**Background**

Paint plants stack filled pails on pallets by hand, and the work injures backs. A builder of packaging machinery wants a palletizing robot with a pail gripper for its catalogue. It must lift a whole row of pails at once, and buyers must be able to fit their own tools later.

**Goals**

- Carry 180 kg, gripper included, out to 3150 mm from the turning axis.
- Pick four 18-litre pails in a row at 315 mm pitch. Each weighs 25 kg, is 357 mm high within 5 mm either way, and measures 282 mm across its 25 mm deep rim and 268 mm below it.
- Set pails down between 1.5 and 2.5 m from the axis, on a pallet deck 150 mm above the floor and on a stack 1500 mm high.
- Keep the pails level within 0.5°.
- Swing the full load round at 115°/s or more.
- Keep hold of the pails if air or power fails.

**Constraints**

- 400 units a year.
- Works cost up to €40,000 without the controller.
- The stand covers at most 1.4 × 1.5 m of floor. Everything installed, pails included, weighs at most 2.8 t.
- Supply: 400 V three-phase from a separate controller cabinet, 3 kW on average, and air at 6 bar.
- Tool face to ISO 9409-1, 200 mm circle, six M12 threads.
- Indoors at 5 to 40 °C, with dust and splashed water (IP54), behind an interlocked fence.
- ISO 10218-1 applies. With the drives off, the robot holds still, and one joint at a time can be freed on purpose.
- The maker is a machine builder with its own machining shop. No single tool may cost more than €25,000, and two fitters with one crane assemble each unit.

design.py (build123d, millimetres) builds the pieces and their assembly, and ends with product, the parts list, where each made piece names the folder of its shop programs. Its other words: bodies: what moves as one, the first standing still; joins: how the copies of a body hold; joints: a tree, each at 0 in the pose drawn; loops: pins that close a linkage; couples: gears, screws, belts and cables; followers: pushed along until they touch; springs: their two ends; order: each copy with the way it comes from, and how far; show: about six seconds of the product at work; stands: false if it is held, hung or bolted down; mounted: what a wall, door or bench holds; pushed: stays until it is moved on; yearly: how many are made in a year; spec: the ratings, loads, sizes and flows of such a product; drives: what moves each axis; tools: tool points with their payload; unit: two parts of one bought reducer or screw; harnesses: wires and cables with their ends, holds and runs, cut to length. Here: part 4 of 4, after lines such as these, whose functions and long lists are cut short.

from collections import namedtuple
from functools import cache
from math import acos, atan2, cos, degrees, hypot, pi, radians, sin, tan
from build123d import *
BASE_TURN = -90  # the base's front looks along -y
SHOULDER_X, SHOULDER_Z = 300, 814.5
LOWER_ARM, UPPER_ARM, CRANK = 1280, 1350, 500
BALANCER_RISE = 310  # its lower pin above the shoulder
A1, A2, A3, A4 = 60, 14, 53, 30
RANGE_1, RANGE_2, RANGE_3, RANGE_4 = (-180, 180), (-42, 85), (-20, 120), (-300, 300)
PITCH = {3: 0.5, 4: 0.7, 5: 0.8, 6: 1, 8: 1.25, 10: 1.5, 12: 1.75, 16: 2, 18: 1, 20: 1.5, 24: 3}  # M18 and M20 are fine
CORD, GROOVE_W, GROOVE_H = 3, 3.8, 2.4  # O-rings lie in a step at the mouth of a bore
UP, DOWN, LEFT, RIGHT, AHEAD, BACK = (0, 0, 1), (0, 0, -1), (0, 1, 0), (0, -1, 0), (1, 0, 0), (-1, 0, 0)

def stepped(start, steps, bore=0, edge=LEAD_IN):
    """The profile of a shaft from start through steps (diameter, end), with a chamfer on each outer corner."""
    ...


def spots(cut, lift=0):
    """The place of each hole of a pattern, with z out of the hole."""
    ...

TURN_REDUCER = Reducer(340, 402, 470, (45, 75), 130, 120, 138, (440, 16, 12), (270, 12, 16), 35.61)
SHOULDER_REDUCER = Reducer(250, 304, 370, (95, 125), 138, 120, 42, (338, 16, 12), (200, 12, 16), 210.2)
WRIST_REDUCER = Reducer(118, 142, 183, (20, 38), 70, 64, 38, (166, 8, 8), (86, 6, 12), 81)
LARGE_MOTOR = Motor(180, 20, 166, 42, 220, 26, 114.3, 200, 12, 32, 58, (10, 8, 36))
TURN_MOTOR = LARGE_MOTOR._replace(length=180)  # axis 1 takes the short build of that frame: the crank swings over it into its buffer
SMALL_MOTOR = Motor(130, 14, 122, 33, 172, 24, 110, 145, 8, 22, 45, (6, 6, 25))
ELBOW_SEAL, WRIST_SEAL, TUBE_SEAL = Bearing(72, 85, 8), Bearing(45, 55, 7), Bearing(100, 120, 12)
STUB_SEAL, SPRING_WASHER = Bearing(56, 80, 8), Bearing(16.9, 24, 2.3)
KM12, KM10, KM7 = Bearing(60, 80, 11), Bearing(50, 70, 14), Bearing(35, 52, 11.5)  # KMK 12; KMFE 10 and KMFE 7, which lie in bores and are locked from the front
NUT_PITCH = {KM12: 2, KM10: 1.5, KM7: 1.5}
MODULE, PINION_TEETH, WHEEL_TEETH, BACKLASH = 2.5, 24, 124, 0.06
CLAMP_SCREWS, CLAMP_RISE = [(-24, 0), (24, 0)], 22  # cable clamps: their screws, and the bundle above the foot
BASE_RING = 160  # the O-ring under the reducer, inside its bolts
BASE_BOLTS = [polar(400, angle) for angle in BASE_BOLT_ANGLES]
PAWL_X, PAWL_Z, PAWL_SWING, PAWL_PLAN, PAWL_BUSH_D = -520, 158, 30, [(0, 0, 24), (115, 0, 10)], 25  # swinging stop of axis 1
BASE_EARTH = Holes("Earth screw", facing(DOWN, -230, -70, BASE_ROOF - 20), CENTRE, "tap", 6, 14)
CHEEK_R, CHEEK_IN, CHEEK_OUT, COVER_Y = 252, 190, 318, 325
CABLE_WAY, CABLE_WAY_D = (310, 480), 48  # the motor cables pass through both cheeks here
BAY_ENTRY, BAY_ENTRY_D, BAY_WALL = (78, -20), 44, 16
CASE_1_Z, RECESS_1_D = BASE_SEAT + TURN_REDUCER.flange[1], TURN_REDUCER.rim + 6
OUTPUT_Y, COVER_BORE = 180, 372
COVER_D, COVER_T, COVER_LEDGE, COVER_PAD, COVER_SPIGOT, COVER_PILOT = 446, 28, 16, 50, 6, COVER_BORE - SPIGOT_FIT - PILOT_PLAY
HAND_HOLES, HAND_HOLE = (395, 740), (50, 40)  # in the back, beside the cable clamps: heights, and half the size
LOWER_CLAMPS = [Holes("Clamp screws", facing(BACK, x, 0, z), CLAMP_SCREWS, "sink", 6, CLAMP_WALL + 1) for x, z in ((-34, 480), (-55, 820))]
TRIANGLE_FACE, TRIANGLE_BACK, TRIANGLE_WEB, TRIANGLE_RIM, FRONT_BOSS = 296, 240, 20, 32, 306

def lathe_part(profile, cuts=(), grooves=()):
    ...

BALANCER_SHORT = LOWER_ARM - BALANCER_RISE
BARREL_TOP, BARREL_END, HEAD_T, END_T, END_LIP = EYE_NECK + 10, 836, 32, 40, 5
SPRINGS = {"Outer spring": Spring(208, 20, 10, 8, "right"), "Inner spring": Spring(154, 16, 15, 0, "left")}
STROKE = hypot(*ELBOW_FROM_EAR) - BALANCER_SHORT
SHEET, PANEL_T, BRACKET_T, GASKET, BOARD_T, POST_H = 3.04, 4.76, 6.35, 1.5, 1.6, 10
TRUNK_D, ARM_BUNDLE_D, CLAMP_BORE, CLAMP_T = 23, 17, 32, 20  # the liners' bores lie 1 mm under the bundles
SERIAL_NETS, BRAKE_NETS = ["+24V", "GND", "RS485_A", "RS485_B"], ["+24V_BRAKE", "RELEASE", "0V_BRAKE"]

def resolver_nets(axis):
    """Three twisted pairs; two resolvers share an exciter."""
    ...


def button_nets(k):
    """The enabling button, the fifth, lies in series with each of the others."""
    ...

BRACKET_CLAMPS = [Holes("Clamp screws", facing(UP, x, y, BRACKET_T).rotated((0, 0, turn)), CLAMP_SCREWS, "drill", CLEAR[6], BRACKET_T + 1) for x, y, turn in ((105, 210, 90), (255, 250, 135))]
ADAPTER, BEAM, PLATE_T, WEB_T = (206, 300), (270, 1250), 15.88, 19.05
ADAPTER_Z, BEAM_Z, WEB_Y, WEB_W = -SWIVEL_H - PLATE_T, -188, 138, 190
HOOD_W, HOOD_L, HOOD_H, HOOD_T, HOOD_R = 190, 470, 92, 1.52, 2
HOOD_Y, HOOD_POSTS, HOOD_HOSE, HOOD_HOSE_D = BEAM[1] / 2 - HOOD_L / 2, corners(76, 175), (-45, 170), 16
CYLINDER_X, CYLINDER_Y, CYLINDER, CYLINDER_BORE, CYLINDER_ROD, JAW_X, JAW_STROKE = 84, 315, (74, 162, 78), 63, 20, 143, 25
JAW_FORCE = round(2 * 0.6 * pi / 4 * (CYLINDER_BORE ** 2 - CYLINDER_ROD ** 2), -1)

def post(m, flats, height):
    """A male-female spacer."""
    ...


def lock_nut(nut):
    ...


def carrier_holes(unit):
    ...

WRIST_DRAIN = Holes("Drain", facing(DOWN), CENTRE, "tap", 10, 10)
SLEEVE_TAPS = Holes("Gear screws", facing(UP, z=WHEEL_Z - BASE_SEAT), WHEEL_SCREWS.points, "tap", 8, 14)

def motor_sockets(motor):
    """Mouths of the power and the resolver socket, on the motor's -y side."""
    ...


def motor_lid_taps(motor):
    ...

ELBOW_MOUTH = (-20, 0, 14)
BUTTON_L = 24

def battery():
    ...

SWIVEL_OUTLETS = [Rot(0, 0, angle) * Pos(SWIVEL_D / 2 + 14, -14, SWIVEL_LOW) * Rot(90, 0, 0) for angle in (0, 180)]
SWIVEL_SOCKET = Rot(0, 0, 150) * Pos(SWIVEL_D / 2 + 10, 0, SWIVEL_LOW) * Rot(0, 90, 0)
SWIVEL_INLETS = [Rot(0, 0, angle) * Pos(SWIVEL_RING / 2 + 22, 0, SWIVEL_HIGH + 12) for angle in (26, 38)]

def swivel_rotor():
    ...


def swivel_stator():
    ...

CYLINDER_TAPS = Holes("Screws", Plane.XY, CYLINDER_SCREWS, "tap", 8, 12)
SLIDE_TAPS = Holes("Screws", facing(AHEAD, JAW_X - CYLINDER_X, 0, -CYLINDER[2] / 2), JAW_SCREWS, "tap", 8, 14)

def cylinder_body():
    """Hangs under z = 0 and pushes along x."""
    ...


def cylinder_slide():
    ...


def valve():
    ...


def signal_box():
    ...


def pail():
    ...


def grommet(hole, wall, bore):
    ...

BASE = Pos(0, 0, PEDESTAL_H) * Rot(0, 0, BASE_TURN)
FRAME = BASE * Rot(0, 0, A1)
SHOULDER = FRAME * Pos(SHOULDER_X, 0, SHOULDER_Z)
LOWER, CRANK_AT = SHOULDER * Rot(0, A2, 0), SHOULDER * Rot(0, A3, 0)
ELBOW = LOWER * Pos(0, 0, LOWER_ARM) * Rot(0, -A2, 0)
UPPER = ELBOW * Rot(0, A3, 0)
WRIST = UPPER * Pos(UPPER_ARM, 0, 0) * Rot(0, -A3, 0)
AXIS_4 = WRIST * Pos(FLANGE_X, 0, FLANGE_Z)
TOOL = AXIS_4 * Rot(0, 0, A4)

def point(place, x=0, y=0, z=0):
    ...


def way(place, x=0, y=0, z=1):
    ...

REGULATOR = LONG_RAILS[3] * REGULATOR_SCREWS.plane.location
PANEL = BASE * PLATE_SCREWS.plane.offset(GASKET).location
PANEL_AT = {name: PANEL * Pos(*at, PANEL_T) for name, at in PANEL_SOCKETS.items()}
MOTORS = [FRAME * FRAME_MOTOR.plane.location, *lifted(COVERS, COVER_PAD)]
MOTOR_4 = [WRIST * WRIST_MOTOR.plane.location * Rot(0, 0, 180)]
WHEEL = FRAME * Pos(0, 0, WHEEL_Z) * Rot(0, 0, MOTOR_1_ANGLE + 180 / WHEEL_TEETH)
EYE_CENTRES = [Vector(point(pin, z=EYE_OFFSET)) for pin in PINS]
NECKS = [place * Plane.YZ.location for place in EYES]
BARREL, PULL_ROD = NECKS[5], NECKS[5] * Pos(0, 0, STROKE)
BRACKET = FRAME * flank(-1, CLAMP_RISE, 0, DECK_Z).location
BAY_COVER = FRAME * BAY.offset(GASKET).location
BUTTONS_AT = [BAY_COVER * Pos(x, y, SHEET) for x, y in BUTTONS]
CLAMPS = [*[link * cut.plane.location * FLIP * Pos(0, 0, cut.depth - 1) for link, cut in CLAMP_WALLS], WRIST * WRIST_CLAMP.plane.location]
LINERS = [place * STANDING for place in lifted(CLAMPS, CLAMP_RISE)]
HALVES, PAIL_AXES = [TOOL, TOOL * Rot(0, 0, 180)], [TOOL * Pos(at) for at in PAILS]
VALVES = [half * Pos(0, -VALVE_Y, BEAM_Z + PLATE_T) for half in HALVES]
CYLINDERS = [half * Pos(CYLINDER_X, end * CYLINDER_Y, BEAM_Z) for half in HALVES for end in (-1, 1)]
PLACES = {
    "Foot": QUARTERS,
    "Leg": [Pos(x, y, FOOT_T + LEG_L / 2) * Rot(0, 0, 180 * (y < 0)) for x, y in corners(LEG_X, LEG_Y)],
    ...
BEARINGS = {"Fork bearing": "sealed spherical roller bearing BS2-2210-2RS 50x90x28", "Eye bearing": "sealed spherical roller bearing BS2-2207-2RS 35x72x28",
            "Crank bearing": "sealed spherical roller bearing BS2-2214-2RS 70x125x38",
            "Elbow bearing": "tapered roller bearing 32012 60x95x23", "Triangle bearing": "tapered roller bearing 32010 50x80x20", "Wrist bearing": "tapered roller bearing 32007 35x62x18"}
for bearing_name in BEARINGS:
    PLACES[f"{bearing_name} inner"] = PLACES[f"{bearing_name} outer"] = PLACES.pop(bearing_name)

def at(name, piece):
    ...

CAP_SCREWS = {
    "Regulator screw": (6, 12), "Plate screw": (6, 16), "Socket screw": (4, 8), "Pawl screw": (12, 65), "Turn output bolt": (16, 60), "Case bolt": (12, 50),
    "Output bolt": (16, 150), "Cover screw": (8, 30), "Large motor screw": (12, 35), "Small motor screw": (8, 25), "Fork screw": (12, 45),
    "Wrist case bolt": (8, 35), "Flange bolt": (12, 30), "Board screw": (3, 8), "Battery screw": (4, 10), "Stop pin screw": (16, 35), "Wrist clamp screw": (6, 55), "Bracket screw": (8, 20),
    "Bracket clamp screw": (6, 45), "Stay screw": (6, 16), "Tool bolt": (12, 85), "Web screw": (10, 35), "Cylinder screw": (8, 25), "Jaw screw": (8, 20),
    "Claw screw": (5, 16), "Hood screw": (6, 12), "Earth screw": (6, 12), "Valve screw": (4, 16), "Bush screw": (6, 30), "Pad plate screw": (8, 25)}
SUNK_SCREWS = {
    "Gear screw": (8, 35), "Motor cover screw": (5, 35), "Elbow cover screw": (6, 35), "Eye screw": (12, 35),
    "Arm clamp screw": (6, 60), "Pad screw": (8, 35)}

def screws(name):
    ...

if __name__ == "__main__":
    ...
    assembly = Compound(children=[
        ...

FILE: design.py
        *at("Elbow nut", lock_nut(KM12)),  # Elbow nut
        *at("Wrist nut", lock_nut(KM7)),  # Wrist nut
        *at("Board post", post(3, 5.5, POST_H)),  # Board post
        *at("Hood post", post(6, 10, HOOD_H - 2)),  # Hood post
        *at("Battery", battery()),  # Battery
        *at("Bay grommet", grommet(BAY_ENTRY_D, BAY_WALL, 22)),  # Bay grommet
        *at("Hood grommet", grommet(HOOD_HOSE_D, HOOD_T, 8)),  # Hood grommet
        *at("Trunk liner", grommet(CLAMP_BORE, CLAMP_T, TRUNK_D)),  # Trunk liner
        *at("Arm liner", grommet(CLAMP_BORE, CLAMP_T, ARM_BUNDLE_D)),  # Arm liner
        *at("Swivel rotor", swivel_rotor()),  # Swivel rotor
        *at("Swivel stator", swivel_stator()),  # Swivel stator
        *at("Cylinder", cylinder_body()),  # Cylinder
        *at("Cylinder slide", cylinder_slide()),  # Cylinder slide
        *at("Valve", valve()),  # Valve
        *at("Signal box", signal_box()),  # Signal box
        *at("Pail sensor", lathe_part(stepped(-40, [(18, 0), (24, 4), (16, 10)]))),  # Pail sensor
        *at("Pail", pail()),  # Pail
        *screws("Regulator screw"),  # Regulator screw
        *screws("Plate screw"),  # Plate screw
        *screws("Socket screw"),  # Socket screw
        *screws("Pawl screw"),  # Pawl screw
        *screws("Turn output bolt"),  # Turn output bolt
        *screws("Case bolt"),  # Case bolt
        *screws("Output bolt"),  # Output bolt
        *screws("Cover screw"),  # Cover screw
        *screws("Large motor screw"),  # Large motor screw
        *screws("Small motor screw"),  # Small motor screw
        *screws("Fork screw"),  # Fork screw
        *screws("Wrist case bolt"),  # Wrist case bolt
        *screws("Flange bolt"),  # Flange bolt
        *screws("Board screw"),  # Board screw
        *screws("Battery screw"),  # Battery screw
        *screws("Bush screw"),  # Bush screw
        *screws("Pad plate screw"),  # Pad plate screw
        *screws("Wrist clamp screw"),  # Wrist clamp screw
        *screws("Bracket screw"),  # Bracket screw
        *screws("Bracket clamp screw"),  # Bracket clamp screw
        *screws("Stay screw"),  # Stay screw
        *screws("Tool bolt"),  # Tool bolt
        *screws("Web screw"),  # Web screw
        *screws("Cylinder screw"),  # Cylinder screw
        *screws("Jaw screw"),  # Jaw screw
        *screws("Claw screw"),  # Claw screw
        *screws("Hood screw"),  # Hood screw
        *screws("Earth screw"),  # Earth screw
        *screws("Valve screw"),  # Valve screw
        *screws("Gear screw"),  # Gear screw
        *screws("Stop pin screw"),  # Stop pin screw
        *screws("Motor cover screw"),  # Motor cover screw
        *screws("Elbow cover screw"),  # Elbow cover screw
        *screws("Eye screw"),  # Eye screw
        *screws("Arm clamp screw"),  # Arm clamp screw
        *screws("Pad screw"),  # Pad screw
    ])

# ---------------------------------------------------------------- the product
WHITE, ORANGE, BLACK, RUBBER = "#e8e5dc paint", "#d98a26 paint", "blackened steel", "black rubber"
MADE = [
    ("ductile iron", WHITE, ["Base", "Frame", "Gear cover", "Lower arm", "Crank", "Parallel rod", "Upper arm", "Triangle", "Wrist housing"]),
    ("cast steel", WHITE, ["Rod eye", "Balancer eye"]),
    ("aluminium A356", WHITE, ["Large motor cover", "Small motor cover"]),
    ("structural steel S355", WHITE, ["Lower rod", "Upper rod", "Balancer barrel", "Balancer head", "Balancer end", "Eye stud"]),
    ("structural steel S355", "steel", ["Piston"]),
    ("structural steel S355", "chrome", ["Cable tube", "Pull rod", "Guide tube"]),
    ("structural steel S355", BLACK, ["Stop pawl", "Stop pin"]),
    ("mild steel S235", ORANGE, ["Foot", "Leg", "Short rail", "Long rail", "Regulator rail", "Gusset", "Top plate"]),
    ("mild steel S235", WHITE, ["Connector plate", "Cable bracket"]),
    ("steel DC01", WHITE, ["Bay cover", "Swivel stay"]),
    ("alloy steel 42CrMo4", BLACK, ["Left stub shaft", "Right stub shaft", "Trunnion", "Wrist shaft", "Wrist sleeve", "Eye pin", "Tool flange", "Pawl bush"]),
    ("alloy steel 42CrMo4", WHITE, ["Fork pin", "Fork sleeve"]),
    ("free-cutting steel 11SMnPb30", WHITE, ["Eye cap", "Elbow cover", "Triangle cap", "Wrist cap"]),
    ("case-hardening steel 16MnCr5", "steel", ["Pinion"]),  # its flanks stay as hobbed and hardened, not ground
    ("alloy steel 42CrMo4", "steel", ["Centre gear"]),  # hobbed last, in tempered steel; its flanks bear 440 MPa at the rated torque
    ("spring steel", BLACK, ["Outer spring", "Inner spring"]),
    ("phosphor bronze", "bronze", ["Rod bush"]),
    ("aluminium 6061-T6", "aluminium", ["Adapter plate", "Web", "Beam", "Jaw", "Pad plate", "Clamp saddle", "Clamp cap"]),
    ("stainless steel 304", "stainless steel", ["Hood", "Claw"]),
    ("acetal (POM)", "black plastic", ["Lid pad"]),
    ("TPU", RUBBER, ["Stop sleeve"]),
    ("foam", "white plastic", ["Pad cushion"]),
    ("rubber NBR", RUBBER, ["Connector gasket", "Bay gasket", "Large motor gasket", "Small motor gasket"]),
    ("FR4", "green plastic", ["Measuring board", "Brake board"])]


def thread(male, d, pitch, z0, z1, place=Pos()):
    return {"male": male, "d": d, "pitch": pitch, "from": point(place, z=z0), "to": point(place, z=z1)}


def tapped(holes):
    return [thread(False, holes.d, PITCH[holes.d], 0, -holes.depth, place) for place in spots(holes)]


def bought(name, finish="steel", grams=None, material="steel", **more):
    return {"bought": name, "finish": finish, "material": material, **({"grams": grams} if grams else {}), **more}


def rubber(name, **more):
    return bought(name, RUBBER, material="rubber NBR", **more)


REDUCER_1 = "hollow two-stage cycloidal reducer, size 400C, ratio 35.61, 3920 N m rated, 9800 peak, with seals and main bearings for 24.5 kN m of tilt"
REDUCER_2 = "two-stage cycloidal reducer, size 450E, ratio 210.2, 4410 N m rated, 11025 peak, with main bearings, seal and input pinion"
REDUCER_4 = "two-stage cycloidal reducer, size 60N, ratio 81, 600 N m rated, 1500 peak, with main bearings, seal and input pinion"
# At 130 degrees a second it turns at 4554 rpm, and its winding then gives 360 V.
SERVO_LARGE = "AC servo motor 400 V, 1.3 N m/A, 79 V per 1000 rpm, 26 N m at 20 A, 70 peak, 5000 rpm, 7.5 kW (12.5 kW in S3), with 24 V brake and resolver"
SERVO_TURN = "AC servo motor 400 V, 1.3 N m/A, 79 V per 1000 rpm, 21.5 N m at 16.5 A, 57 peak, 5000 rpm, 6 kW (10 kW in S3), with 24 V brake and resolver"
SERVO_SMALL = "AC servo motor 400 V 1.5 kW 3.5 A, 4.8 N m rated, 14 peak, 5000 rpm, with 24 V brake and resolver"
SWIVEL = "rotary feed-through ISO 9409-1-200, one air passage and a slip ring of 8 ways"
GUIDED_CYLINDER = "guided air cylinder 63 x 25, 6 bar, with reed switch"

PIECES = {name: {"folder": name.lower().replace(" ", "_"), "material": material, "finish": finish} for material, finish, names in MADE for name in names}
PIECES |= {name: {"bought": f"ISO4762 M{m}x{length}", "finish": WHITE if name in ("Cover screw", "Large motor screw") else BLACK} for name, (m, length) in CAP_SCREWS.items()}
PIECES |= {name: {"bought": f"ISO10642 M{m}x{length}", "finish": BLACK if name in ("Gear screw", "Pad screw") else "zinc steel" if name == "Arm clamp screw" else WHITE}
           for name, (m, length) in SUNK_SCREWS.items()}
PIECES |= {f"{name} {which}": bought(kind) for name, kind in BEARINGS.items() for which in ("inner", "outer")}
PIECES |= {name: bought(f"lock nut {series}{nut.bore // 5} with locking screw", threads=[thread(False, nut.bore, NUT_PITCH[nut], 0, nut.width)])
           for name, series, nut in (("Stub nut", "KMFE", KM10), ("Elbow nut", "KMK", KM12), ("Wrist nut", "KMFE", KM7))}
PIECES |= {name: rubber("radial shaft seal DIN 3760 {}x{}x{}".format(*seal)) for name, seal in (("Tube seal", TUBE_SEAL), ("Elbow seal", ELBOW_SEAL), ("Stub seal", STUB_SEAL), ("Wrist seal", WRIST_SEAL))}
PIECES |= {f"{name} seal": rubber(f"ORING {bore}x{CORD}") for name, bore in (
    ("Turn reducer", TURN_REDUCER.body), ("Shoulder reducer", SHOULDER_REDUCER.body), ("Wrist reducer", WRIST_REDUCER.body), ("Cover", COVER_BORE), ("Base", BASE_RING),
    ("Large motor", LARGE_MOTOR.spigot), ("Small motor", SMALL_MOTOR.spigot))}
PIECES |= {
    "Turn reducer case": bought(REDUCER_1, grams=39000), "Turn reducer carrier": bought(REDUCER_1, grams=58500, threads=tapped(carrier_holes(TURN_REDUCER))),
    "Turn reducer input": bought(REDUCER_1, grams=7000, threads=tapped(SLEEVE_TAPS)),
    "Shoulder reducer case": bought(REDUCER_2, grams=27500), "Shoulder reducer carrier": bought(REDUCER_2, grams=38900), "Shoulder reducer pinion": bought(REDUCER_2, grams=1500),
    "Wrist reducer case": bought(REDUCER_4, grams=4100), "Wrist reducer carrier": bought(REDUCER_4, grams=4800, threads=tapped(carrier_holes(WRIST_REDUCER)) + tapped(WRIST_DRAIN)),
    "Wrist reducer pinion": bought(REDUCER_4, grams=450),
    "Turn motor": bought(SERVO_TURN, WHITE, 13000, threads=tapped(motor_lid_taps(TURN_MOTOR))), "Turn rotor": bought(SERVO_TURN, grams=5400),
    "Turn brake": bought(SERVO_TURN, BLACK, 2300), "Turn resolver": bought(SERVO_TURN, "copper", 300),
    "Large motor": bought(SERVO_LARGE, WHITE, 15500, threads=tapped(motor_lid_taps(LARGE_MOTOR))), "Large rotor": bought(SERVO_LARGE, grams=6500),
    "Large brake": bought(SERVO_LARGE, BLACK, 2800), "Large resolver": bought(SERVO_LARGE, "copper", 300),
    "Small motor": bought(SERVO_SMALL, WHITE, 5200, threads=tapped(motor_lid_taps(SMALL_MOTOR))), "Small rotor": bought(SERVO_SMALL, grams=2400),
    "Small brake": bought(SERVO_SMALL, BLACK, 1100), "Small resolver": bought(SERVO_SMALL, "copper", 300),
    "Base bolt": bought("socket cap screw M24x100 8.8", BLACK, threads=[thread(True, 24, 3, 0, -100)]), "Base washer": {"bought": "ISO7089 M24", "finish": BLACK},
    # The anchors are yellow-passivated steel, and go on for 170 mm in the concrete
    "Anchor stud": {"bought": "ROD M20x80", "finish": "brass"}, "Anchor washer": {"bought": "ISO7089 M20", "finish": "brass"}, "Anchor nut": {"bought": "ISO4032 M20", "finish": "brass"},
    "Guide pin": bought("locating pin DIN 6321 B, 20 g6 x 18"), "Flat guide pin": bought("flattened locating pin DIN 6321 C, 20 g6 x 18"),
    "Tool dowel": {"bought": "ISO2338 12x24"}, "Output dowel": bought("diamond dowel pin 12 x 24, hardened and ground, shank p6, head e7"), "Stop pin washer": bought("extra large washer ISO 7094 M16", BLACK),
    "Stub screw": bought("set screw with dog point ISO 4028 M10x35", BLACK, threads=[thread(True, 10, 1.5, 35, 6.5)]),
    "Grease nipple": bought("flush grease nipple DIN 3405 M8x1.25", "zinc steel", threads=[thread(True, 8, 1.25, 0, -6)]),
    "Guide bush": bought("self-lubricating flanged bush 50 x 60 x 30, bronze with graphite plugs", "bronze", material="phosphor bronze"),
    "Rod wiper": rubber("metal-cased rod wiper 70 x 80 x 7"),
    "Oil union": bought("push-in bulkhead union for 8 mm oil hose, with blanking plug", grams=35, threads=[thread(True, 16, 1.5, 0, -16)]),
    "Drain elbow": bought("push-in swivel elbow M10 for 8 mm oil hose, with sealing ring", grams=25, threads=[thread(True, 10, 1.5, 0, -8)]),
    "Brake button": bought("momentary push button 16 mm, IP67, 24 V 3 A, with guard ring and 2-pin socket", grams=20, threads=[thread(True, 16, 1.5, 0, -16)]),
    "Spring washer": bought("hardened conical spring washer for M16 socket screws, 16.9 x 24 x 2.3", BLACK),
    "Air regulator": bought("air filter regulator G3/8 with gauge and bracket", "#1c2230 plastic", 550, "aluminium"),
    "Power socket": bought("modular heavy-duty panel socket, size 16B, 12 pins of 40 A, 8 of 16 A and earth, 500 V", "grey paint", 220, "aluminium"),
    "Signal socket": bought("M23 panel socket, 6 pins", grams=70, threads=[thread(True, 25, 1.5, 0, -16)]),
    "User socket": bought("M12 panel socket, 8 pins", grams=25, threads=[thread(True, 16, 1.5, 0, -16)]),
    "Air union": bought("push-in bulkhead union for 8 mm hose", grams=30, threads=[thread(True, 16, 1.5, 0, -16)]),
    "Large socket nut": bought("panel lock nut M25x1.5", threads=[thread(False, 25, 1.5, 0, 5)]), "Small socket nut": bought("panel lock nut M16x1.5", threads=[thread(False, 16, 1.5, 0, 5)]),
    "Buffer": bought("polyurethane buffer 60 x 50, 90 Shore A, with M10 stud", "#dcd8cc plastic", 220, "TPU", threads=[thread(True, 10, 1.5, 0, -18)]),
    "Drain plug": bought("magnetic oil plug DIN 908 M20x1.5 with sealing washer", BLACK, threads=[thread(True, 20, 1.5, 0, -12)]),
    "Filler plug": bought("oil plug DIN 908 M20x1.5 with sealing washer", WHITE, threads=[thread(True, 20, 1.5, 0, -12)]),
    "Thread plug": bought("protective screw plug M24", "black plastic", 25, "PA6", threads=[thread(True, 24, 3, 0, -12)]),
    "Wrist plug": bought("grease plug M10 with sealing washer", WHITE, threads=[thread(True, 10, 1.5, 0, -12)]),
    "Jack plug": bought("protective screw plug M10", "white plastic", 2, "PA6", threads=[thread(True, 10, 1.5, 0, -12)]),
    "Board post": bought("male-female hexagon spacer M3 x 10", "brass", threads=[thread(True, 3, 0.5, 0, -6), thread(False, 3, 0.5, POST_H, POST_H - 7.5)]),
    "Hood post": bought("male-female hexagon spacer M6 x 90", threads=[thread(True, 6, 1, 0, -12), thread(False, 6, 1, HOOD_H - 2, HOOD_H - 17)]),
    "Battery": bought("primary battery pack 7.2 V with fuse, lugs and lead", "blue plastic", 90, "ABS"),
    "Bay grommet": rubber("split cable grommet for a 44 mm hole"), "Hood grommet": rubber("cable grommet for a 16 mm hole"),
    "Trunk liner": rubber(f"split rubber clamp insert {CLAMP_BORE} x {TRUNK_D}"), "Arm liner": rubber(f"split rubber clamp insert {CLAMP_BORE} x {ARM_BUNDLE_D}"),
    "Swivel rotor": bought(SWIVEL, "aluminium", 4200, "aluminium"), "Swivel stator": bought(SWIVEL, "black paint", 1100, "aluminium"),
    "Cylinder": bought(GUIDED_CYLINDER, "aluminium", 2200, "aluminium", threads=tapped(CYLINDER_TAPS)), "Cylinder slide": bought(GUIDED_CYLINDER, grams=1900, threads=tapped(SLIDE_TAPS)),
    "Valve": bought("5/2 double solenoid valve 24 V 2 W on a manifold with check valve and pressure switch", "aluminium", 520, "aluminium"),
    "Signal box": bought("sensor and valve distribution box, M12 to 5 x M8", "black plastic", 180, "PA6"),
    "Pail sensor": bought("diffuse photoelectric sensor M18x1 24 V", grams=45, threads=[thread(True, 18, 1, 0, -40)]),
    "Pail": bought("paint pail 18 l", "#5560a8 paint", 1200, prop=True),  # its 24 kg of paint are part of the payload
}


def copies(name, first=1, last=None):
    """The copies of a piece: all, one, or from first to last."""
    return [f"{name}-{k}" for k in range(first, (last or len(PLACES[name])) + 1)]


def each(*names):
    """Copies by name; a piece's name stands for all its copies."""
    return [copy for name in names for copy in (copies(name) if name in PLACES else [name])]


def share(name, k, parts=2):
    """The kth of some equal shares of a piece's copies."""
    count = len(PLACES[name]) // parts
    return copies(name, (k - 1) * count + 1, k * count)


def on_pin(k):
    return [f"Eye bearing inner-{k}", f"Eye cap-{k}", f"Eye screw-{k}", *[f"Eye pin-{k}"] * (k < 6)]


def servo(axis, part="motor"):
    """That part of an axis's motor."""
    return ("Turn {}-1", "Large {}-1", "Large {}-2", "Small {}-1")[axis - 1].format(part)


def clamp(k):
    """Saddle, liner and top of the kth clamp along the harness."""
    return [f"Clamp saddle-{k}", each("Trunk liner", "Arm liner")[k - 1], f"Clamp cap-{k}" if k < len(CLAMPS) else f"Clamp saddle-{k + 1}"]


BODIES = {
    "base": ["Base-1"],
    "frame": each("Frame", "Tube seal", "Turn reducer case", "Turn reducer seal", "Case bolt", "Stop pin", "Stop sleeve", "Stop pin washer", "Stop pin screw", *copies("Buffer", 1, 4),
                  "Shoulder reducer case", "Shoulder reducer seal", "Brake button", *copies("Small socket nut", 4),
                  "Gear cover", "Cover seal", "Cover screw", "Drain plug", "Filler plug", "Turn motor", "Turn brake", "Turn resolver",
                  "Large motor", "Large brake", "Large resolver", "Large motor gasket", "Large motor cover", "Large motor seal",
                  "Large motor screw", *copies("Motor cover screw", 1, 12), "Measuring board", "Brake board", "Board post", "Board screw", "Battery", "Battery screw", "Bay grommet",
                  "Bay gasket", "Bay cover", *share("Plate screw", 2), "Cable bracket", "Bracket screw", "Bracket clamp screw", *clamp(2), *clamp(3), *on_pin(1), *on_pin(5)),
    "pawl": each("Stop pawl"),
    "centre gear": each("Turn reducer input", "Centre gear", "Gear screw"),
    "rotor 1": ["Turn rotor-1", "Pinion-1"], "rotor 2": ["Large rotor-1", "Shoulder reducer pinion-1"], "rotor 3": ["Large rotor-2", "Shoulder reducer pinion-2"],
    "lower arm": each("Lower arm", "Shoulder reducer carrier-1", *share("Output bolt", 1), *share("Spring washer", 1), "Stub seal-1", "Stub seal-2", "Elbow seal", "Elbow bearing outer", "Elbow cover", "Elbow cover screw",
                      *clamp(4), *clamp(5), *copies("Arm clamp screw", 3, 6), "Crank bearing outer", "Output dowel-2", "Buffer-5", *copies("Grease nipple", 1, 2)),
    "crank": each("Crank", "Shoulder reducer carrier-2", *share("Output bolt", 2), *share("Spring washer", 2), "Fork pin-1", "Fork sleeve-1", "Fork screw-1", "Fork bearing inner-1",
                  "Trunnion", "Crank bearing inner", "Output dowel-3"),
    "parallel rod": each("Parallel rod", "Fork bearing outer"),
    "upper arm": each("Upper arm", "Thread plug", "Fork pin-2", "Fork sleeve-2", "Fork screw-2", "Fork bearing inner-2", "Left stub shaft", "Right stub shaft", "Stub nut", "Elbow nut",
                      "Elbow bearing inner", "Triangle bearing inner", "Wrist shaft", "Wrist bearing inner", "Wrist sleeve", "Wrist nut", "Stub screw",
                      *clamp(6), *clamp(7), *copies("Arm clamp screw", 7), *on_pin(6)),
    "triangle": each("Triangle", "Triangle bearing outer", "Stub seal-3", "Triangle cap", "Grease nipple-5", *on_pin(2), *on_pin(3)),
    "lower rod": each("Lower rod", *share("Rod eye", 1), *share("Eye bearing outer", 1, 3)),
    "upper rod": each("Upper rod", *share("Rod eye", 2), *share("Eye bearing outer", 2, 3)),
    "barrel": each("Balancer barrel", "Balancer head", "Guide tube", "Balancer end", "Rod bush", "Jack plug", "Balancer eye-2", "Eye bearing outer-6", "Outer spring", "Inner spring",
                   "Eye stud-2", "Rod wiper", "Bush screw", "Grease nipple-6"),
    "pull rod": each("Pull rod", "Piston", "Guide bush", "Eye stud-1", "Balancer eye-1", "Eye bearing outer-5"),
    "wrist": each("Wrist housing", "Wrist seal", "Wrist bearing outer", "Wrist cap", *copies("Wrist plug", 1, 2), "Wrist reducer case", "Wrist reducer seal", "Wrist case bolt", "Small motor",
                  "Small brake", "Small resolver", "Small motor gasket", "Small motor cover", "Small motor seal", "Small motor screw", *copies("Motor cover screw", 13), *clamp(8),
                  *copies("Grease nipple", 3, 4), "Wrist clamp screw", "Swivel stator", "Swivel stay", "Stay screw", *on_pin(4)),
    "rotor 4": each("Small rotor", "Wrist reducer pinion"),
    "flange": each("Tool flange", "Wrist reducer carrier", "Flange bolt", "Tool dowel", "Swivel rotor", "Adapter plate", "Tool bolt", "Web", "Web screw", "Beam", "Cylinder",
                   "Cylinder screw", "Lid pad", "Pad screw", "Hood", "Hood post", "Hood screw", "Hood grommet", "Valve", "Signal box", "Valve screw", "Pail sensor", "Pail",
                   "Output dowel-4", "Wrist plug-3", "Pad plate", "Pad plate screw", "Pad cushion"),
    **{f"jaw {k}": [f"Jaw-{k}", *share("Cylinder slide", k), *share("Jaw screw", k), *share("Claw", k), *share("Claw screw", k)] for k in (1, 2)},
}


def joined(how, firsts, seconds):
    """Copies joined one to one, or all to one."""
    firsts, seconds = each(*firsts), each(*seconds)
    return [[a, seconds[k % len(seconds)], how] for k, a in enumerate(firsts)]


STUBS = ["Left stub shaft-1", "Right stub shaft-1"]
JOINS = [
    # MIG fillet welds
    *joined("weld", ["Leg"], ["Foot"]), *joined("weld", ["Leg", "Short rail-3", "Short rail-4", "Long rail-3", "Regulator rail"], ["Top plate"]),
    *joined("weld", ["Short rail"], ["Leg-1", "Leg-3"]), *joined("weld", ["Short rail"], ["Leg-2", "Leg-4"]),
    *joined("weld", ["Long rail", "Regulator rail"], ["Leg-2", "Leg-1"]), *joined("weld", ["Long rail", "Regulator rail"], ["Leg-3", "Leg-4"]),
    *[[gusset, f"{piece}-{k // 2 + 1}", "weld"] for k, gusset in enumerate(each("Gusset")) for piece in ("Leg", "Foot")],
    *joined("weld", share("Rod eye", 1), ["Lower rod"]), *joined("weld", share("Rod eye", 2), ["Upper rod"]),
    *joined("weld", ["Eye stud-2", "Guide tube", "Balancer barrel"], ["Balancer head"]), *joined("weld", ["Piston", "Eye stud-1"], ["Pull rod"]),
    ["Balancer end-1", "Balancer barrel-1", "weld"],
    # press and shrink fits
    *joined("press", ["Guide pin", "Flat guide pin"], ["Top plate"]), *joined("press", ["Output dowel"], ["Base", "Lower arm", "Crank", "Tool flange"]),
    ["Trunnion-1", "Crank-1", "press"], ["Crank bearing outer-1", "Lower arm-1", "press"], ["Stop sleeve-1", "Stop pin-1", "press"],
    ["Tool dowel-1", "Tool flange-1", "press"], ["Cable tube-1", "Base-1", "press"], ["Tube seal-1", "Frame-1", "press"],
    *joined("press", ["Pinion", "Shoulder reducer pinion", "Wrist reducer pinion"], ["Turn rotor", "Large rotor", "Small rotor"]),
    *joined("press", ["Fork pin"], ["Crank", "Upper arm"]), *joined("press", ["Fork bearing inner"], ["Fork pin"]), *joined("press", ["Fork bearing outer"], ["Parallel rod"]),
    *joined("press", STUBS, ["Upper arm"]), *joined("press", ["Elbow bearing inner"], STUBS), *joined("press", ["Elbow bearing outer", "Elbow seal"], ["Lower arm"]),
    *joined("press", ["Triangle bearing outer", "Triangle cap"], ["Triangle"]),
    *joined("press", ["Stub seal"], ["Elbow cover", "Triangle"]),
    *joined("press", ["Wrist bearing inner"], ["Wrist shaft"]), *joined("press", ["Wrist bearing outer", "Wrist seal", "Wrist cap"], ["Wrist housing"]),
    *joined("press", ["Eye pin"], ["Frame", "Triangle", "Triangle", "Wrist housing", "Frame"]),
    *joined("press", ["Eye bearing outer"], ["Rod eye", "Balancer eye"]), ["Rod wiper-1", "Rod bush-1", "press"], ["Guide bush-1", "Piston-1", "press"],
    *joined("glue", ["Pad cushion"], ["Pad plate"]),
]


def hinge(name, parent, child, place, axis=LEFT, **more):
    return {"name": name, "type": "hinge", "on": parent, "moves": child, "at": point(place), "axis": way(place, *axis), **more}


def from_pose(limits, pose):
    return sorted(limit - pose for limit in limits)


def pivot(k):
    """The middle of an eye."""
    return Pos(EYE_CENTRES[k - 1]) * Rot(0, 0, BASE_TURN + A1)


FULL_STROKE = hypot(LOWER_ARM * sin(radians(RANGE_2[1])), LOWER_ARM * cos(radians(RANGE_2[1])) - BALANCER_RISE) - BALANCER_SHORT
JOINTS = [
    hinge("axis 1", "base", "frame", FRAME * Pos(0, 0, CASE_1_Z), UP, range=from_pose(RANGE_1, A1)),
    # The controller also keeps axis 3 within 70 degrees of axis 2, and a buffer stands just beyond; each range is given alone
    hinge("axis 2", "frame", "lower arm", SHOULDER, range=from_pose(RANGE_2, A2), after={"axis 3": sum(RANGE_2) / 2 - A3}),
    hinge("axis 3", "frame", "crank", SHOULDER, range=from_pose(RANGE_3, A3), after={"axis 2": sum(RANGE_3) / 2 - A2}),
    hinge("elbow", "lower arm", "upper arm", ELBOW),
    hinge("parallel rod", "crank", "parallel rod", CRANK_AT * Pos(-CRANK, 0, 0)),
    hinge("triangle", "upper arm", "triangle", ELBOW * Pos(0, -TRIANGLE_FACE, 0)),
    hinge("lower rod", "frame", "lower rod", pivot(1)),
    hinge("wrist tilt", "upper arm", "wrist", WRIST),
    hinge("upper rod", "triangle", "upper rod", pivot(3)),
    hinge("axis 4", "wrist", "flange", AXIS_4, UP, range=from_pose(RANGE_4, A4)),
    hinge("balancer swing", "upper arm", "barrel", pivot(6)),
    {"name": "balancer stroke", "type": "slide", "on": "barrel", "moves": "pull rod", "at": point(BARREL, z=BARREL_END), "axis": way(BARREL), "range": from_pose((-2, FULL_STROKE + 2), STROKE)},
    hinge("centre gear", "frame", "centre gear", WHEEL, UP),
    hinge("rotor 1", "frame", "rotor 1", MOTORS[0], UP),
    hinge("rotor 2", "frame", "rotor 2", SHOULDER * Pos(0, COVER_Y + COVER_PAD, 0)),
    hinge("rotor 3", "frame", "rotor 3", SHOULDER * Pos(0, -COVER_Y - COVER_PAD, 0)),
    hinge("rotor 4", "wrist", "rotor 4", MOTOR_4[0], UP),
    hinge("stop pawl", "base", "pawl", PLACES["Stop pawl"][0], UP, range=[-PAWL_SWING, PAWL_SWING]),
    *[{"name": f"jaw {k}", "type": "slide", "on": "flange", "moves": f"jaw {k}", "at": point(half, CYLINDER_X, 0, BEAM_Z - CYLINDER[2] / 2), "axis": way(half, *AHEAD), "range": [0, JAW_STROKE]}
      for k, half in enumerate(HALVES, 1)],
]
LOOPS = [{"between": bodies, "at": point(place), "axis": way(place, *LEFT)} for bodies, place in (
    (["parallel rod", "upper arm"], UPPER * Pos(-CRANK, 0, 0)), (["lower rod", "triangle"], pivot(2)), (["upper rod", "wrist"], pivot(4)), (["pull rod", "frame"], pivot(5)))]


def put(names, travel=None, along=None):
    """A step of the order: the copies come in from up the first one's own z, or from down it if travel is negative."""
    names = each(*names)
    if travel is None:
        return {"put": names}
    if along is None:
        piece, _, number = names[0].rpartition("-")
        along = way(PLACES[piece][int(number) - 1])
    return {"put": names, "from": [v if travel > 0 else -v for v in along], "travel": abs(travel)}


def led(name, link, *moves):
    """A step with several straight moves, given in a link's coordinates."""
    return {"put": each(name), "path": [way(link, *move) for move in moves]}


def group(name, steps, travel, along):
    return [{"group": name, "steps": steps}, put([f"@{name}"], travel, along)]


def bearing_in(name, k, travel=80):
    return put([f"{name} bearing inner-{k}", f"{name} bearing outer-{k}"], travel)


def motor_in(size, k, place, number, pinion):
    unit = [servo(number, part) for part in ("motor", "rotor", "brake", "resolver")]
    steps = [put(unit), *[put([f"{size} motor {part}-{k}"], 40) for part in ("gasket", "cover")], put(share("Motor cover screw", number, 4), 50), put([pinion], -70)]
    return [put([f"{size} motor seal-{k}"], 60), *group(f"motor {number}", steps, 200, way(place)), put(copies(f"{size} motor screw", 4 * k - 3, 4 * k), 270)]


def shoulder_in(k):
    return [put([f"Output dowel-{k + 1}"], 200), put([f"Shoulder reducer seal-{k}"], 80), put([f"Shoulder reducer {part}-{k}" for part in ("case", "carrier")], 200),
            put(share("Case bolt", k + 1, 3), 90),
            put(share("Spring washer", k), 50), put(share("Output bolt", k), 200), put([f"Cover seal-{k}"], 60), put([f"Gear cover-{k}"], 80), put(share("Cover screw", k), 60),
            put([f"Drain plug-{k}", f"Filler plug-{k}"], 40), *motor_in("Large", k + 1, MOTORS[k], k + 1, f"Shoulder reducer pinion-{k}")]


def rod_in(name, k):
    ends = (2 * k - 1, 2 * k)
    steps = [put([name]), *[put([f"Rod eye-{n}"], -40, way(NECKS[n - 1])) for n in ends], *[bearing_in("Eye", n) for n in ends]]
    return group(name.lower(), steps, 90, way(FRAME, *RIGHT))


def clamp_in(k, link, *moves):
    saddle, liner, top = clamp(k)
    steps = [put([saddle]), *[put([piece], 30, way(CLAMPS[k - 1])) for piece in (liner, top)]]
    return [{"group": f"clamp {k}", "steps": steps}, led(f"@clamp {k}", link, *moves)]


def cap_on(k):
    return [put([f"Eye cap-{k}"], 30), put([f"Eye screw-{k}"], 40)]


ORDER = [
    put(["Foot"]), put(["Leg"], 100), put(["Short rail-1", "Short rail-2"], 900, UP), put(["Long rail-1", "Long rail-2"], 900, UP), put(["Gusset"], 900, UP),
    put(["Short rail-3", "Short rail-4"], 200, UP), put(["Long rail-3", "Regulator rail"], 200, UP), put(["Top plate"], 100),
    put(["Anchor stud"], 100), put(["Anchor washer"], 100), put(["Anchor nut"], 100), put(["Guide pin", "Flat guide pin"], 50), put(["Air regulator"], 50), put(["Regulator screw"], 90),
    *group("turntable", [
        put(["Frame"]), put(["Tube seal"], -60), put(["Stop pin"], -90), put(["Stop sleeve"], -140), put(["Stop pin washer"], 30), put(["Stop pin screw"], 50),
        put(["Eye pin-1"], 60), put(["Eye pin-5"], 60),
        *[put([buffer], 30) for buffer in copies("Buffer", 1, 4)], put(["Filler plug-3"], 30), put(["Filler plug-4"], 30), put(["Turn reducer seal"], 60),
        *group("reducer 1", [put(["Turn reducer case", "Turn reducer carrier", "Turn reducer input"]), put(["Centre gear"], 40), put(["Gear screw"], 50)], 160, DOWN),
        put(share("Case bolt", 1, 3), 70),
        *group("base", [put(["Base"]), put(["Cable tube"], 80), put(["Base seal"], 260), put(["Output dowel-1"], 30), put(["Drain elbow"], 110),
                        put(["Earth screw"], 110), put(["Stop pawl"], 50), put(["Pawl bush"], 50), put(["Pawl screw"], 70)], 260, DOWN),
        put(["Turn output bolt"], 160)], 100, UP),
    *[led(f"{name}-{k}", BASE, (0, 0, 120), (x, y, 0)) for k, (x, y) in enumerate(BASE_BOLTS, 1) for name in ("Base washer", "Base bolt")],
    *motor_in("Large", 1, MOTORS[0], 1, "Pinion-1"),
    put(["Cable bracket"], 80, UP), put(["Bracket screw"], 30),
    *group("lower arm", [put(["Lower arm"]), put(["Elbow seal-1"], 60), put(["Elbow seal-2"], 60), put(["Buffer-5"], 30), bearing_in("Crank", 1),
                         *group("crank", [put(["Crank"]), put(["Trunnion"], 110)], 60, way(LOWER, *RIGHT))], 600, way(LOWER)),
    *shoulder_in(1), *shoulder_in(2),
    *group("upper arm", [put(["Upper arm"]), put(["Thread plug"], 30)], 400, way(UPPER)), put(STUBS[:1], 130), put(STUBS[1:], 130), put(["Stub screw"], 45),
    *[step for k in (1, 2) for step in (bearing_in("Elbow", k, 290), put([f"Elbow nut-{k}"], 260), put([f"Elbow cover-{k}"], 260), put(share("Elbow cover screw", k), 50),
                                        put([f"Stub seal-{k}"], 260))],
    *group("parallel rod", [put(["Parallel rod"]), bearing_in("Fork", 1), bearing_in("Fork", 2)], 200, way(LOWER, *BACK)),
    put(["Fork pin"], -170), put(["Fork sleeve"], 100), put(["Fork screw"], 70),
    *group("wrist", [
        put(["Wrist housing"]), put(["Wrist seal-1"], -70), put(["Wrist seal-2"], -70), put(["Eye pin-4"], 60), put(copies("Wrist plug", 1, 2), 30), put(["Wrist reducer seal"], 50),
        put(["Wrist reducer case", "Wrist reducer carrier"], -110), put(["Wrist case bolt"], 60), *motor_in("Small", 1, MOTOR_4[0], 4, "Wrist reducer pinion-1"),
        put(["Swivel stay"], 30), put(["Stay screw"], 30), put(["Wrist plug-3"], 30),
        *group("tool flange", [put(["Tool flange"]), put(["Output dowel-4"], 30), put(["Tool dowel"], 30)], 40, DOWN), put(["Flange bolt"], 60)], 400, way(UPPER, *AHEAD)),
    put(["Wrist shaft"], 330), put(["Wrist sleeve"], 110), *[step for k in (2, 1) for step in (bearing_in("Wrist", k), put([f"Wrist nut-{k}"], 40))],
    *[put([cap], 30) for cap in each("Wrist cap")],
    *rod_in("Upper rod", 2),
    *group("triangle", [put(["Triangle"]), put(["Eye pin-2"], 60), put(["Eye pin-3"], 60), bearing_in("Triangle", 1), put(["Stub seal-3"], 30)], 220, way(FRAME, *RIGHT)),
    bearing_in("Triangle", 2), put(["Stub nut"], 50), put(["Triangle cap"], 30), *rod_in("Lower rod", 1),
    # All other welding is done before the springs go in. A press pushes the end 56 mm home, with 2.3 kN, and holds it while it is welded to the barrel; bush and eye follow.
    *group("balancer", [
        put(["Balancer head"]), put(["Guide tube"], 40), put(["Eye stud-2"], -40), put(["Balancer barrel"], 450),
        *group("piston rod", [put(["Pull rod"]), put(["Piston"], -50), put(["Eye stud-1"], -40), put(["Guide bush"], -40)], 700, way(BARREL)),
        put(["Inner spring"], 800), put(["Outer spring"], 800), put(["Balancer end"], 200),
        put(["Rod bush"], 200), put(["Rod wiper"], 130), put(["Bush screw"], 50), put(["Balancer eye-1"], 40, way(BARREL)), put(["Balancer eye-2"], -40, way(BARREL)),
        put(["Jack plug"], 20), bearing_in("Eye", 5), bearing_in("Eye", 6)], 150, way(FRAME, *LEFT)),
    *[put([nipple], 20) for nipple in each("Grease nipple")],
    *[step for k in range(1, 7) for step in cap_on(k)],
    put(["Bay grommet"], 140), put(["Board post"], 130), put(["Measuring board", "Brake board"], 130), put(["Board screw"], 130), put(["Battery"], 130), put(["Battery screw"], 130),
    put(["Swivel rotor", "Swivel stator"], -70),
    # The harness is drawn in here. Each clamp is closed round it through the nearest opening, and screwed from outside.
    *clamp_in(1, BASE, (0, 0, -20), (-260, 0, 0)), *clamp_in(2, FRAME, (0, 60, 0)), *clamp_in(3, FRAME, (0, 50, 0), (0, 0, -80), (450, 0, 0)),
    *clamp_in(4, LOWER, (0, 0, HAND_HOLES[0] - LOWER_CLAMPS[0].plane.origin.Z), (-100, 0, 0)), *clamp_in(5, LOWER, (8, 0, 0), (0, 0, HAND_HOLES[1] - LOWER_CLAMPS[1].plane.origin.Z), (-100, 0, 0)),
    *clamp_in(6, UPPER, (0, 37, 0), (-236, 0, 10), (-40, 0, -150), (-100, 0, -250), (0, 450, 0)), *clamp_in(7, UPPER, (0, 23, 0), (120, 0, 0), (0, 0, 110)), *clamp_in(8, WRIST, (0, 0, 60)),
    *[put(share("Arm clamp screw", k, 5), 70) for k in range(1, 6)], led("Bracket clamp screw", FRAME, (0, -55, 0), (550, 0, 0)), put(["Wrist clamp screw"], 90),
    *group("adapter", [put(["Adapter plate"]), put(["Web"], 40, DOWN), put(share("Web screw", 1), 50)], 60, DOWN), put(["Tool bolt"], 220),
    *group("gripper", [
        put(["Beam"]), *[put([f"Cylinder-{k}", f"Cylinder slide-{k}"], -40) for k in range(1, 5)], put(["Cylinder screw"], 40), put(["Lid pad"], -40), put(["Pad screw"], 50),
        *[step for k in (1, 2) for step in (put([f"Jaw-{k}"], 40), put(share("Jaw screw", k), 40))], put(["Claw"], -30), put(["Claw screw"], 30),
        put(["Valve", "Signal box"], 40), put(["Valve screw"], 60), put(["Pail sensor"], 60), put(["Hood post"], 30)], 120, DOWN),
    put(share("Web screw", 2), 60), put(["Pad plate"], -30), put(["Pad plate screw"], 40), put(["Pad cushion"], -30),
    put(["Hood"], 100), put(["Hood grommet"], 20), put(["Hood screw"], 30),
    put(["Connector gasket"], 30),
    *group("connector plate", [put(["Connector plate"]), put(["Power socket", "Signal socket", "User socket", "Air union", "Oil union"], 40), put(["Socket screw"], 40),
                               put(["Large socket nut", *copies("Small socket nut", 1, 3)], 30)], 45, way(PANEL)),
    put(share("Plate screw", 1), 30), put(["Bay gasket"], 30),

    *group("bay cover", [put(["Bay cover"]), put(["Brake button"], 40), put(copies("Small socket nut", 4), 30)], 45, way(BAY_COVER)), put(share("Plate screw", 2), 30),
    {**put(["Pail"], -100), "aside": {copy: way(half, JAW_STROKE, 0, 0) for k, half in enumerate(HALVES, 1) for copy in BODIES[f"jaw {k}"]}},
]


def drive(axis, torques, ratio, limits, speed):
    """What a motor gives at the joint, through gearing of 80% and within the reducer's ratings."""
    rated, peak = (min(round(0.8 * ratio * torque), limit) for torque, limit in zip(torques, limits))
    return {"joint": f"axis {axis}", "by": [servo(axis), servo(axis, "rotor")], "rated": rated, "peak": peak, "speed": speed, "brake": True}


# ---------------------------------------------------------------- wiring
# The controller has a cabinet of its own, so every rail enters at the base's connector plate:
#   400 V from four drives, up to 20 A (54 A peak) for motors 1 to 3 and 3.5 A (10 A peak) for motor 4, each with its earth: power socket, pins 1 to 16.
#   24 V, 3 A for the brakes: power socket, pins 17 to 19, to the brake board, and from its J2 to J5 to pins 4 and 5 of each motor's power plug.
#     The cabinet's two-channel stop chain opens the drives' contactors and the RELEASE line, so all brakes fall in.
#     By hand, a brake opens only while its own button and the enabling button on the bay's cover are both held: brake board, J6.
#   24 V, 0.4 A and RS-485: signal socket to the measuring board, whose J2 to J5 reach the resolvers; the 7.2 V battery keeps the turn counts.
#   24 V, 1 A, two valve outputs and four inputs for the gripper: user socket, slip ring, signal box. Air at 6 bar: regulator, union, swivel, valves.
# Power runs in loose single cores, which bear axis 1's 360 degrees a metre; every signal cable in the arm is screened.
# The worst lasting load on the 4 mm2 cores is the full payload held at full reach: 14 A on motor 2, 13 A on motor 3, none on motor 1.
MOTOR_PINS = {"Large": {"U": 1, "V": 2, "W": 6, "PE": 3}, "Small": {"U": 1, "V": 2, "W": 3, "PE": 7}}  # M23 5+PE and M17 6+PE
COLOURS = ["brown", "blue", "white", "green", "yellow", "grey", "pink", "red"]
USER_NETS = ["+24V_TOOL", "0V_TOOL", "GRIP", "DROP", "PAIL", "JAW1", "JAW2", "PRESSURE"]
ALL_MOTORS = [(MOTORS[0], "Large", TURN_MOTOR), *((place, "Large", LARGE_MOTOR) for place in MOTORS[1:]), (MOTOR_4[0], "Small", SMALL_MOTOR)]


def plug(copy, kind, place, spot=(0, 0, 0), out=UP, **more):
    return {"on": copy, "by": kind, "at": point(place, *spot), "out": way(place, *out), **more}


def hold(place, spot, along, **more):
    return {"at": point(place, *spot), "along": way(place, *along), **more}


def gripped(k):
    screws = [*copies("Arm clamp screw", 1, 2), *each("Bracket clamp screw"), *copies("Arm clamp screw", 3), *each("Wrist clamp screw")]
    return hold(LINERS[k - 1], (0, 0, CLAMP_T / 2), UP, by=clamp(k)[1], after=screws[2 * k - 1])


def via(place, *spots):
    return [point(place, *spot) for spot in spots]


def motor_cores(axis, size):
    section, amps = (4, 20) if size == "Large" else (1, 3.5)
    return [[net if net == "PE" else f"{net}{axis}", f"power.{4 * axis - 3 + k}", f"motor{axis}.{pin}", f"{section} mm2 600 V flex {colour}", amps * (net != "PE")]
            for k, ((net, pin), colour) in enumerate(zip(MOTOR_PINS[size].items(), ("brown", "black", "grey", "green-yellow")))]


def cable(kind, d, start, end, nets, amps, first=(1, 1)):
    """A cable whose cores go to pins in a row, from the first pin at each end."""
    cores = [[net, str(first[0] + k), str(first[1] + k), COLOURS[k], amps] for k, net in enumerate(nets)]
    return {"kind": kind, "d": d, "from": start, "to": end, "cores": cores}


def lead(name, after, start, end, run, line, **holds):
    """A harness of one cable or hose."""
    return {"name": name, "after": after, "ends": {"a": start, "b": end}, "holds": holds, "runs": [["a", *run, "b"]], "cables": [line]}


def hose(d, colour="black", start="a", end="b"):
    return {"kind": f"{colour} PU hose {d}x{0.75 * d:g}", "d": d, "from": start, "to": end}


def braided(*run, colour="black"):
    return {"via": list(run), "cover": f"{colour} braid"}


LABELLED = {"keyed": "numbered sleeves and lengths"}
BREAKOUT = 35  # a bundle branches this far behind its last hold
BAY_GROMMET = PLACES["Bay grommet"][0] * Pos(0, 0, BAY_WALL / 2)
MAIN_HARNESS = {
    "name": "Manipulator", "after": "Swivel stator-1",
    "ends": {
        **{name: plug(f"{piece}-1", kind, PANEL_AT[name], (0, 0, -16), DOWN, row=way(PANEL, *AHEAD), **rating) for name, piece, kind, rating in (
            ("power", "Power socket", "heavy-duty 20", {"amps": 40, "mm2": 6}), ("signal", "Signal socket", "M23 6", {}), ("user", "User socket", "M12 8", {}), ("air", "Air union", "fitting", {}))},
        **{f"{name}{axis}": plug(servo(axis), kind, place, socket, RIGHT, **LABELLED) for axis, (place, size, motor) in enumerate(ALL_MOTORS, 1)
           for name, kind, socket in zip(("motor", "resolver"), ("M23 6" if size == "Large" else "M17 7", "M12 8"), motor_sockets(motor))},
        **{f"{prefix}{k}": {"board": f"{name}-1", "ref": f"J{k}", **LABELLED} for prefix, name in (("smb", "Measuring board"), ("brake", "Brake board")) for k in range(1, 6)},
        "swivel air": plug("Swivel stator-1", "fitting", AXIS_4 * SWIVEL_INLETS[0]), "slip ring": plug("Swivel stator-1", "M12 8", AXIS_4 * SWIVEL_INLETS[1], **LABELLED)},
    "holds": {
        "base": gripped(1), "deck": gripped(2), "fan": hold(BRACKET * Pos(BRACKET_CLAMPS[0].plane.origin), (BREAKOUT, 0, -BRACKET_T - CLAMP_RISE), AHEAD),
        "grommet": hold(BAY_GROMMET, (0, 0, 0), UP, by="Bay grommet-1"), "bay": hold(BAY_GROMMET, (0, 0, BREAKOUT), UP),
        **{f"arm{k}": gripped(k + 2) for k in range(1, 6)},
        "wrist": gripped(8), "hand": hold(LINERS[-1], (0, 0, CLAMP_T / 2 + BREAKOUT), UP)},
    "runs": [
        braided("power", 200, "base"), ["signal", 185, "base"], ["user", 215, "base"], ["air", 265, "base"],
        ["base", 945, *via(BASE, (-250, 0, 66), (-150, 0, 30), (-60, 0, 36), (-8, 0, 100), (0, 0, 200)), *via(FRAME, (0, 0, 340), (-4, 0, 460), (28, 0, 542)), "deck"], ["deck", BREAKOUT, "fan"],
        *[braided("fan", length, *via(FRAME, (195, -55, z + 40), (140, -115, z), (-40, -150, z - 20), (x, -110, 475)), end) for end, length, x, z in (("motor1", 595, -156, 490), ("resolver1", 580, -125, 510))],
        *[braided("fan", length, *via(FRAME, (200, side * 55, 535), (285, side * 120, 485), *((CABLE_WAY[0] + x, side * y, CABLE_WAY[1]) for y in (190, 330)), (SHOULDER_X + x, side * 510, 530)),
                  f"{name}{axis}", colour="white")
          for axis, side in ((2, 1), (3, -1)) for name, length, x in (("motor", 785, 9 * side), ("resolver", 800, -9 * side))],
        braided("fan", 510, *via(FRAME, (215, 55, 535), (160, 115, 505), (50, 115, 515), (-22, 190, 530)), "grommet"), ["grommet", BREAKOUT, "bay"],
        *[["bay", length, f"{prefix}{k}"] for prefix, lengths in (("smb", (165, 205, 180, 160, 130)), ("brake", (115, 205, 180, 155, 135))) for k, length in enumerate(lengths, 1)],
        braided("fan", 130, "arm1"), braided("arm1", 745, point(SHOULDER), *via(LOWER, (30, 0, 240)), "arm2"), braided("arm2", 350, "arm3"),
        braided("arm3", 930, *via(LOWER, (0, 0, 1100)), *via(UPPER, (40, 0, 0), (130, 0, 105), (250, -20, 150)), "arm4"), braided("arm4", 805, *via(UPPER, (750, -20, 105)), "arm5"),
        braided("arm5", 455, *via(UPPER, (1290, -6, 36)), *via(WRIST, (65, 30, -15)), "wrist"), ["wrist", BREAKOUT, "hand"],
        *[braided("hand", length, *via(WRIST, (x, 170, -15)), end) for end, length, x in (("motor4", 200, 285), ("resolver4", 180, 250))],
        *[["hand", length, *via(WRIST, (300, 140, -70), (x, y, -130)), end] for end, length, x, y in (("swivel air", 380, 385, 75), ("slip ring", 310, 368, 102))]],
    "wires": [*[core for axis, (_, size, _) in enumerate(ALL_MOTORS, 1) for core in motor_cores(axis, size)],
              *[[net, f"power.{16 + k}", f"brake1.{k}", f"1 mm2 600 V flex {colour}", 3] for k, (net, colour) in enumerate(zip(BRAKE_NETS, ("red", "white", "blue")), 1)]],
    "cables": [
        *[cable("2x0.5 robot cable", 5, f"brake{k + 1}", f"motor{k}", [f"BRAKE{k}", BRAKE_NETS[2]], 0.8, (1, 4)) for k in range(1, 5)],
        cable("4x0.25 screened twisted-pair robot cable", 5.3, "signal", "smb1", SERIAL_NETS, 0.4),
        *[cable("6x0.25 screened twisted-pair robot cable", 6.1, f"smb{k + 1}", f"resolver{k}", resolver_nets(k), 0.05) for k in range(1, 5)],
        cable("8x0.25 screened robot cable", 6.8, "user", "slip ring", USER_NETS, 1), hose(8, "orange", "air", "swivel air")]}

BOX = PLACES["Signal box"][0]
FLOOR_LINE, FLOOR_RUN = Pos(620, -40, 8) * Rot(0, 0, -14), 650
HARNESSES = [
    MAIN_HARNESS,
    {"name": "Earth lead", "after": "Earth screw-1", "runs": [["base", 350, *via(BASE, (-400, -85, 45)), "socket"]], "wires": [["PE", "base.1", "socket.1", "4 mm2 green-yellow"]],
     "ends": {"base": plug("Earth screw-1", "ring M6", BASE * BASE_EARTH.plane.location, out=BACK), "socket": plug("Power socket-1", "ferrule", PANEL_AT["power"], (-28, 0, -16), DOWN)}},
    {"name": "Battery lead", "after": "Battery screw-1", "runs": [["cell", 70, "board"]],
     "ends": {"cell": plug("Battery-1", "lead", PLACES["Battery"][0], (-20, 0, 24)), "board": {"board": "Measuring board-1", "ref": "J6"}},
     "wires": [["VBAT", "cell.1", "board.1", "AWG24 red", 0.05], ["GND", "cell.2", "board.2", "AWG24 black", 0.05]]},
    {"name": "Brake buttons", "after": "Bay gasket-1",
     "ends": {"board": {"board": "Brake board-1", "ref": "J6"},
              **{f"button{k}": plug(f"Brake button-{k}", "JST XH 2", place, (0, 0, -BUTTON_L), DOWN, **LABELLED) for k, place in enumerate(BUTTONS_AT, 1)}},
     "runs": [["board", length, f"button{k}"] for k, length in enumerate((130, 135, 150, 190, 240), 1)],
     "wires": [[net, f"board.{k + 5 * side}", f"button{k}.{side + 1}", f"AWG22 flex {COLOURS[k * side]}", 0.8] for k in range(1, 6) for side, net in enumerate(button_nets(k))]},
    lead("Oil drain hose", "Earth screw-1", plug("Drain elbow-1", "fitting", PLACES["Drain elbow"][0], ELBOW_MOUTH, BACK), plug("Oil union-1", "fitting", PANEL_AT["oil"], (0, 0, -16), DOWN),
         [580, *via(BASE, (-130, 68, 66), (-300, 100, 52))], hose(8)),
    {"name": "Air main", "after": "Regulator screw-1", "cables": [hose(12)], "holds": {"floor": hold(FLOOR_LINE, (0, 0, 0), AHEAD)},
     "ends": {"a": plug("Air regulator-1", "fitting", REGULATOR, (0, 23, 38), LEFT), "b": {"by": "open", "at": point(FLOOR_LINE, FLOOR_RUN), "out": way(FLOOR_LINE, *BACK)}},
     "runs": [{"via": ["a", 880, [480, -10, 660], [470, -20, 300], [490, -15, 50], "floor"], "cover": "spiral"}, ["floor", FLOOR_RUN, "b"]]},
    lead("Air feed", "Plate screw-1", plug("Air regulator-1", "fitting", REGULATOR, (0, -23, 38), RIGHT), plug("Air union-1", "fitting", PANEL_AT["air"], (0, 0, 20)),
         [980, [478, 480, 750], [380, 630, 820], [170, 680, 930]], hose(8)),
    lead("Tool cable", "Hood screw-1", plug("Swivel rotor-1", "M12 8", TOOL * SWIVEL_SOCKET), plug("Signal box-1", "M12 8", BOX, (-16, 20, 24), BACK),
         [260, *via(TOOL, (-175, 70, -95))], cable("8x0.25 screened cable", 6.8, "a", "b", USER_NETS, 1)),
    lead("Sensor lead", "Hood post-1", plug("Signal box-1", "M8 3", BOX, (-8, -51, 36), RIGHT, **LABELLED), plug("Pail sensor-1", "lead", PLACES["Pail sensor"][0], (0, 0, 10)),
         [525, *via(BOX, (-8, -200, 55), (0, -470, 66))], cable("3x0.25 cable", 4.3, "a", "b", [*USER_NETS[:2], "PAIL"], 0.05))]
for k, (half, place) in enumerate(zip(HALVES, VALVES), 1):
    deck = half * Pos(0, 0, BEAM_Z + PLATE_T)
    HARNESSES += [
        lead(f"Supply hose {k}", "Hood post-1", plug("Swivel rotor-1", "fitting", TOOL * SWIVEL_OUTLETS[k - 1], after="Hood screw-1"), plug(f"Valve-{k}", "fitting", place, (-25, 0, 28), BACK),
             [280, *via(half, (95, -115, -48), (0, -185, -56)), "hood", 305, *via(deck, (-60, -320, 30), (-72, -430, 28))], hose(8, "orange"),
             hood=hold(PLACES["Hood grommet"][k - 1], (0, 0, HOOD_T / 2), (0.4, 0.5, 0.8), by=f"Hood grommet-{k}", after="Hood screw-1")),
        lead(f"Valve cable {k}", "Hood post-1", plug("Signal box-1", "M8 5", deck, (8, -51, 36), RIGHT), plug(f"Valve-{k}", "M8 5", place, (25, 0, 28), AHEAD),
             [425, *via(deck, (30, -220, 36), (78, -420, 28))], cable("5x0.25 cable", 5, "a", "b", [*USER_NETS[:4], "PRESSURE"], 0.1)),
        lead(f"Switch lead {k}", "Hood post-1", plug("Signal box-1", "M8 3", deck, (0, -51, 25), RIGHT, **LABELLED), plug(f"Cylinder-{2 * k - 1}", "lead", CYLINDERS[2 * k - 2], (-35, 50, -16), BACK),
             [270, *via(deck, (0, -200, 30), (8, -270, -6))], cable("2x0.25 cable", 3.5, "a", "b", [USER_NETS[0], f"JAW{k}"], 0.02)),
        *[lead(f"Cylinder {n} {name} hose", "Hood post-1", plug(f"Valve-{k}", "fitting", place, (side * 10, 50, z), LEFT),
               plug(f"Cylinder-{n}", "fitting", half, (side * (CYLINDER_X - CYLINDER[0] / 2), y - CYLINDER_Y, BEAM_Z - 36), (-side, 0, 0)),
               [length, *via(deck, (side * 10, y - CYLINDER_Y, -8))], hose(4, "orange"))
          for side, n in ((1, 2 * k - 1), (-1, 6 - 2 * k)) for name, length, y, z in (("grip", 155, -30, 20), ("drop", 205, 10, 38))]]

product = {
    "name": "Four-axis palletizing robot on a pedestal, with a pail gripper",
    "yearly": 400,
    "pieces": PIECES, "bodies": BODIES, "joins": JOINS, "joints": JOINTS, "loops": LOOPS, "order": ORDER, "harnesses": HARNESSES,
    "couples": [
        {"follows": "centre gear", "drive": "axis 1", "ratio": -TURN_REDUCER.ratio, "between": ["Turn reducer input-1", "Turn reducer carrier-1"], "unit": True},
        {"follows": "rotor 1", "drive": "centre gear", "ratio": -WHEEL_TEETH / PINION_TEETH, "between": ["Pinion-1", "Centre gear-1"]},
        *[{"follows": f"rotor {k + 1}", "drive": f"axis {k + 1}", "ratio": SHOULDER_REDUCER.ratio, "between": [f"Shoulder reducer pinion-{k}", f"Shoulder reducer carrier-{k}"], "unit": True} for k in (1, 2)],
        {"follows": "rotor 4", "drive": "axis 4", "ratio": WRIST_REDUCER.ratio, "between": ["Wrist reducer pinion-1", "Wrist reducer carrier-1"], "unit": True}],
    "followers": [{"joint": "stop pawl", "between": ["Stop pawl-1", "Stop pin-1"], "pushed": True}],
    "springs": [{"copy": f"{name}-1", "from": ["pull rod", point(PLACES[name][0])], "to": ["barrel", point(BARREL, z=BARREL_END - END_T + spring.recess)]} for name, spring in SPRINGS.items()],
    # With 180 kg, gripper included, axis 2 bears up to 7900 N m, of which the balancer leaves 3900 at most; axis 3 bears 3600.
    "drives": [
        drive(1, (21.5, 57), TURN_REDUCER.ratio * WHEEL_TEETH / PINION_TEETH, (3136, 7840), 130),  # the controller's limits
        *[drive(k, (26, 70), SHOULDER_REDUCER.ratio, (4410, 11025), 130) for k in (2, 3)],
        drive(4, (4.8, 14), WRIST_REDUCER.ratio, (600, 1500), 300),
        *[{"joint": f"jaw {k}", "by": [f"Cylinder-{2 * k}", f"Cylinder slide-{2 * k}"], "rated": JAW_FORCE, "peak": JAW_FORCE, "speed": 200} for k in (1, 2)]],
    "tools": [{"on": "Tool flange-1", "at": point(TOOL), "payload_kg": 180}],
    "stands": False, "mounted": each("Foot", "Anchor stud"),  # the cell's interlocked fence guards the links
    "show": [{"move": {"axis 2": -6, "axis 3": -28}, "seconds": 1}, {"move": {"axis 1": -65, "axis 4": 65}, "seconds": 1.2},
             {"move": {"axis 2": 36, "axis 3": -14}, "seconds": 1}, {"move": {"jaw 1": JAW_STROKE, "jaw 2": JAW_STROKE}, "seconds": 0.3}, {"move": {"jaw 1": 0, "jaw 2": 0}, "seconds": 0.3},
             {"move": {"axis 2": -10, "axis 3": -48}, "seconds": 1}, {"move": {"axis 1": -185, "axis 4": 185}, "seconds": 1.5}, {"move": {"axis 2": 12, "axis 3": -4}, "seconds": 1}],
    "spec": {"grams": 2390000, "volts": 400, "watts": 3000},
}
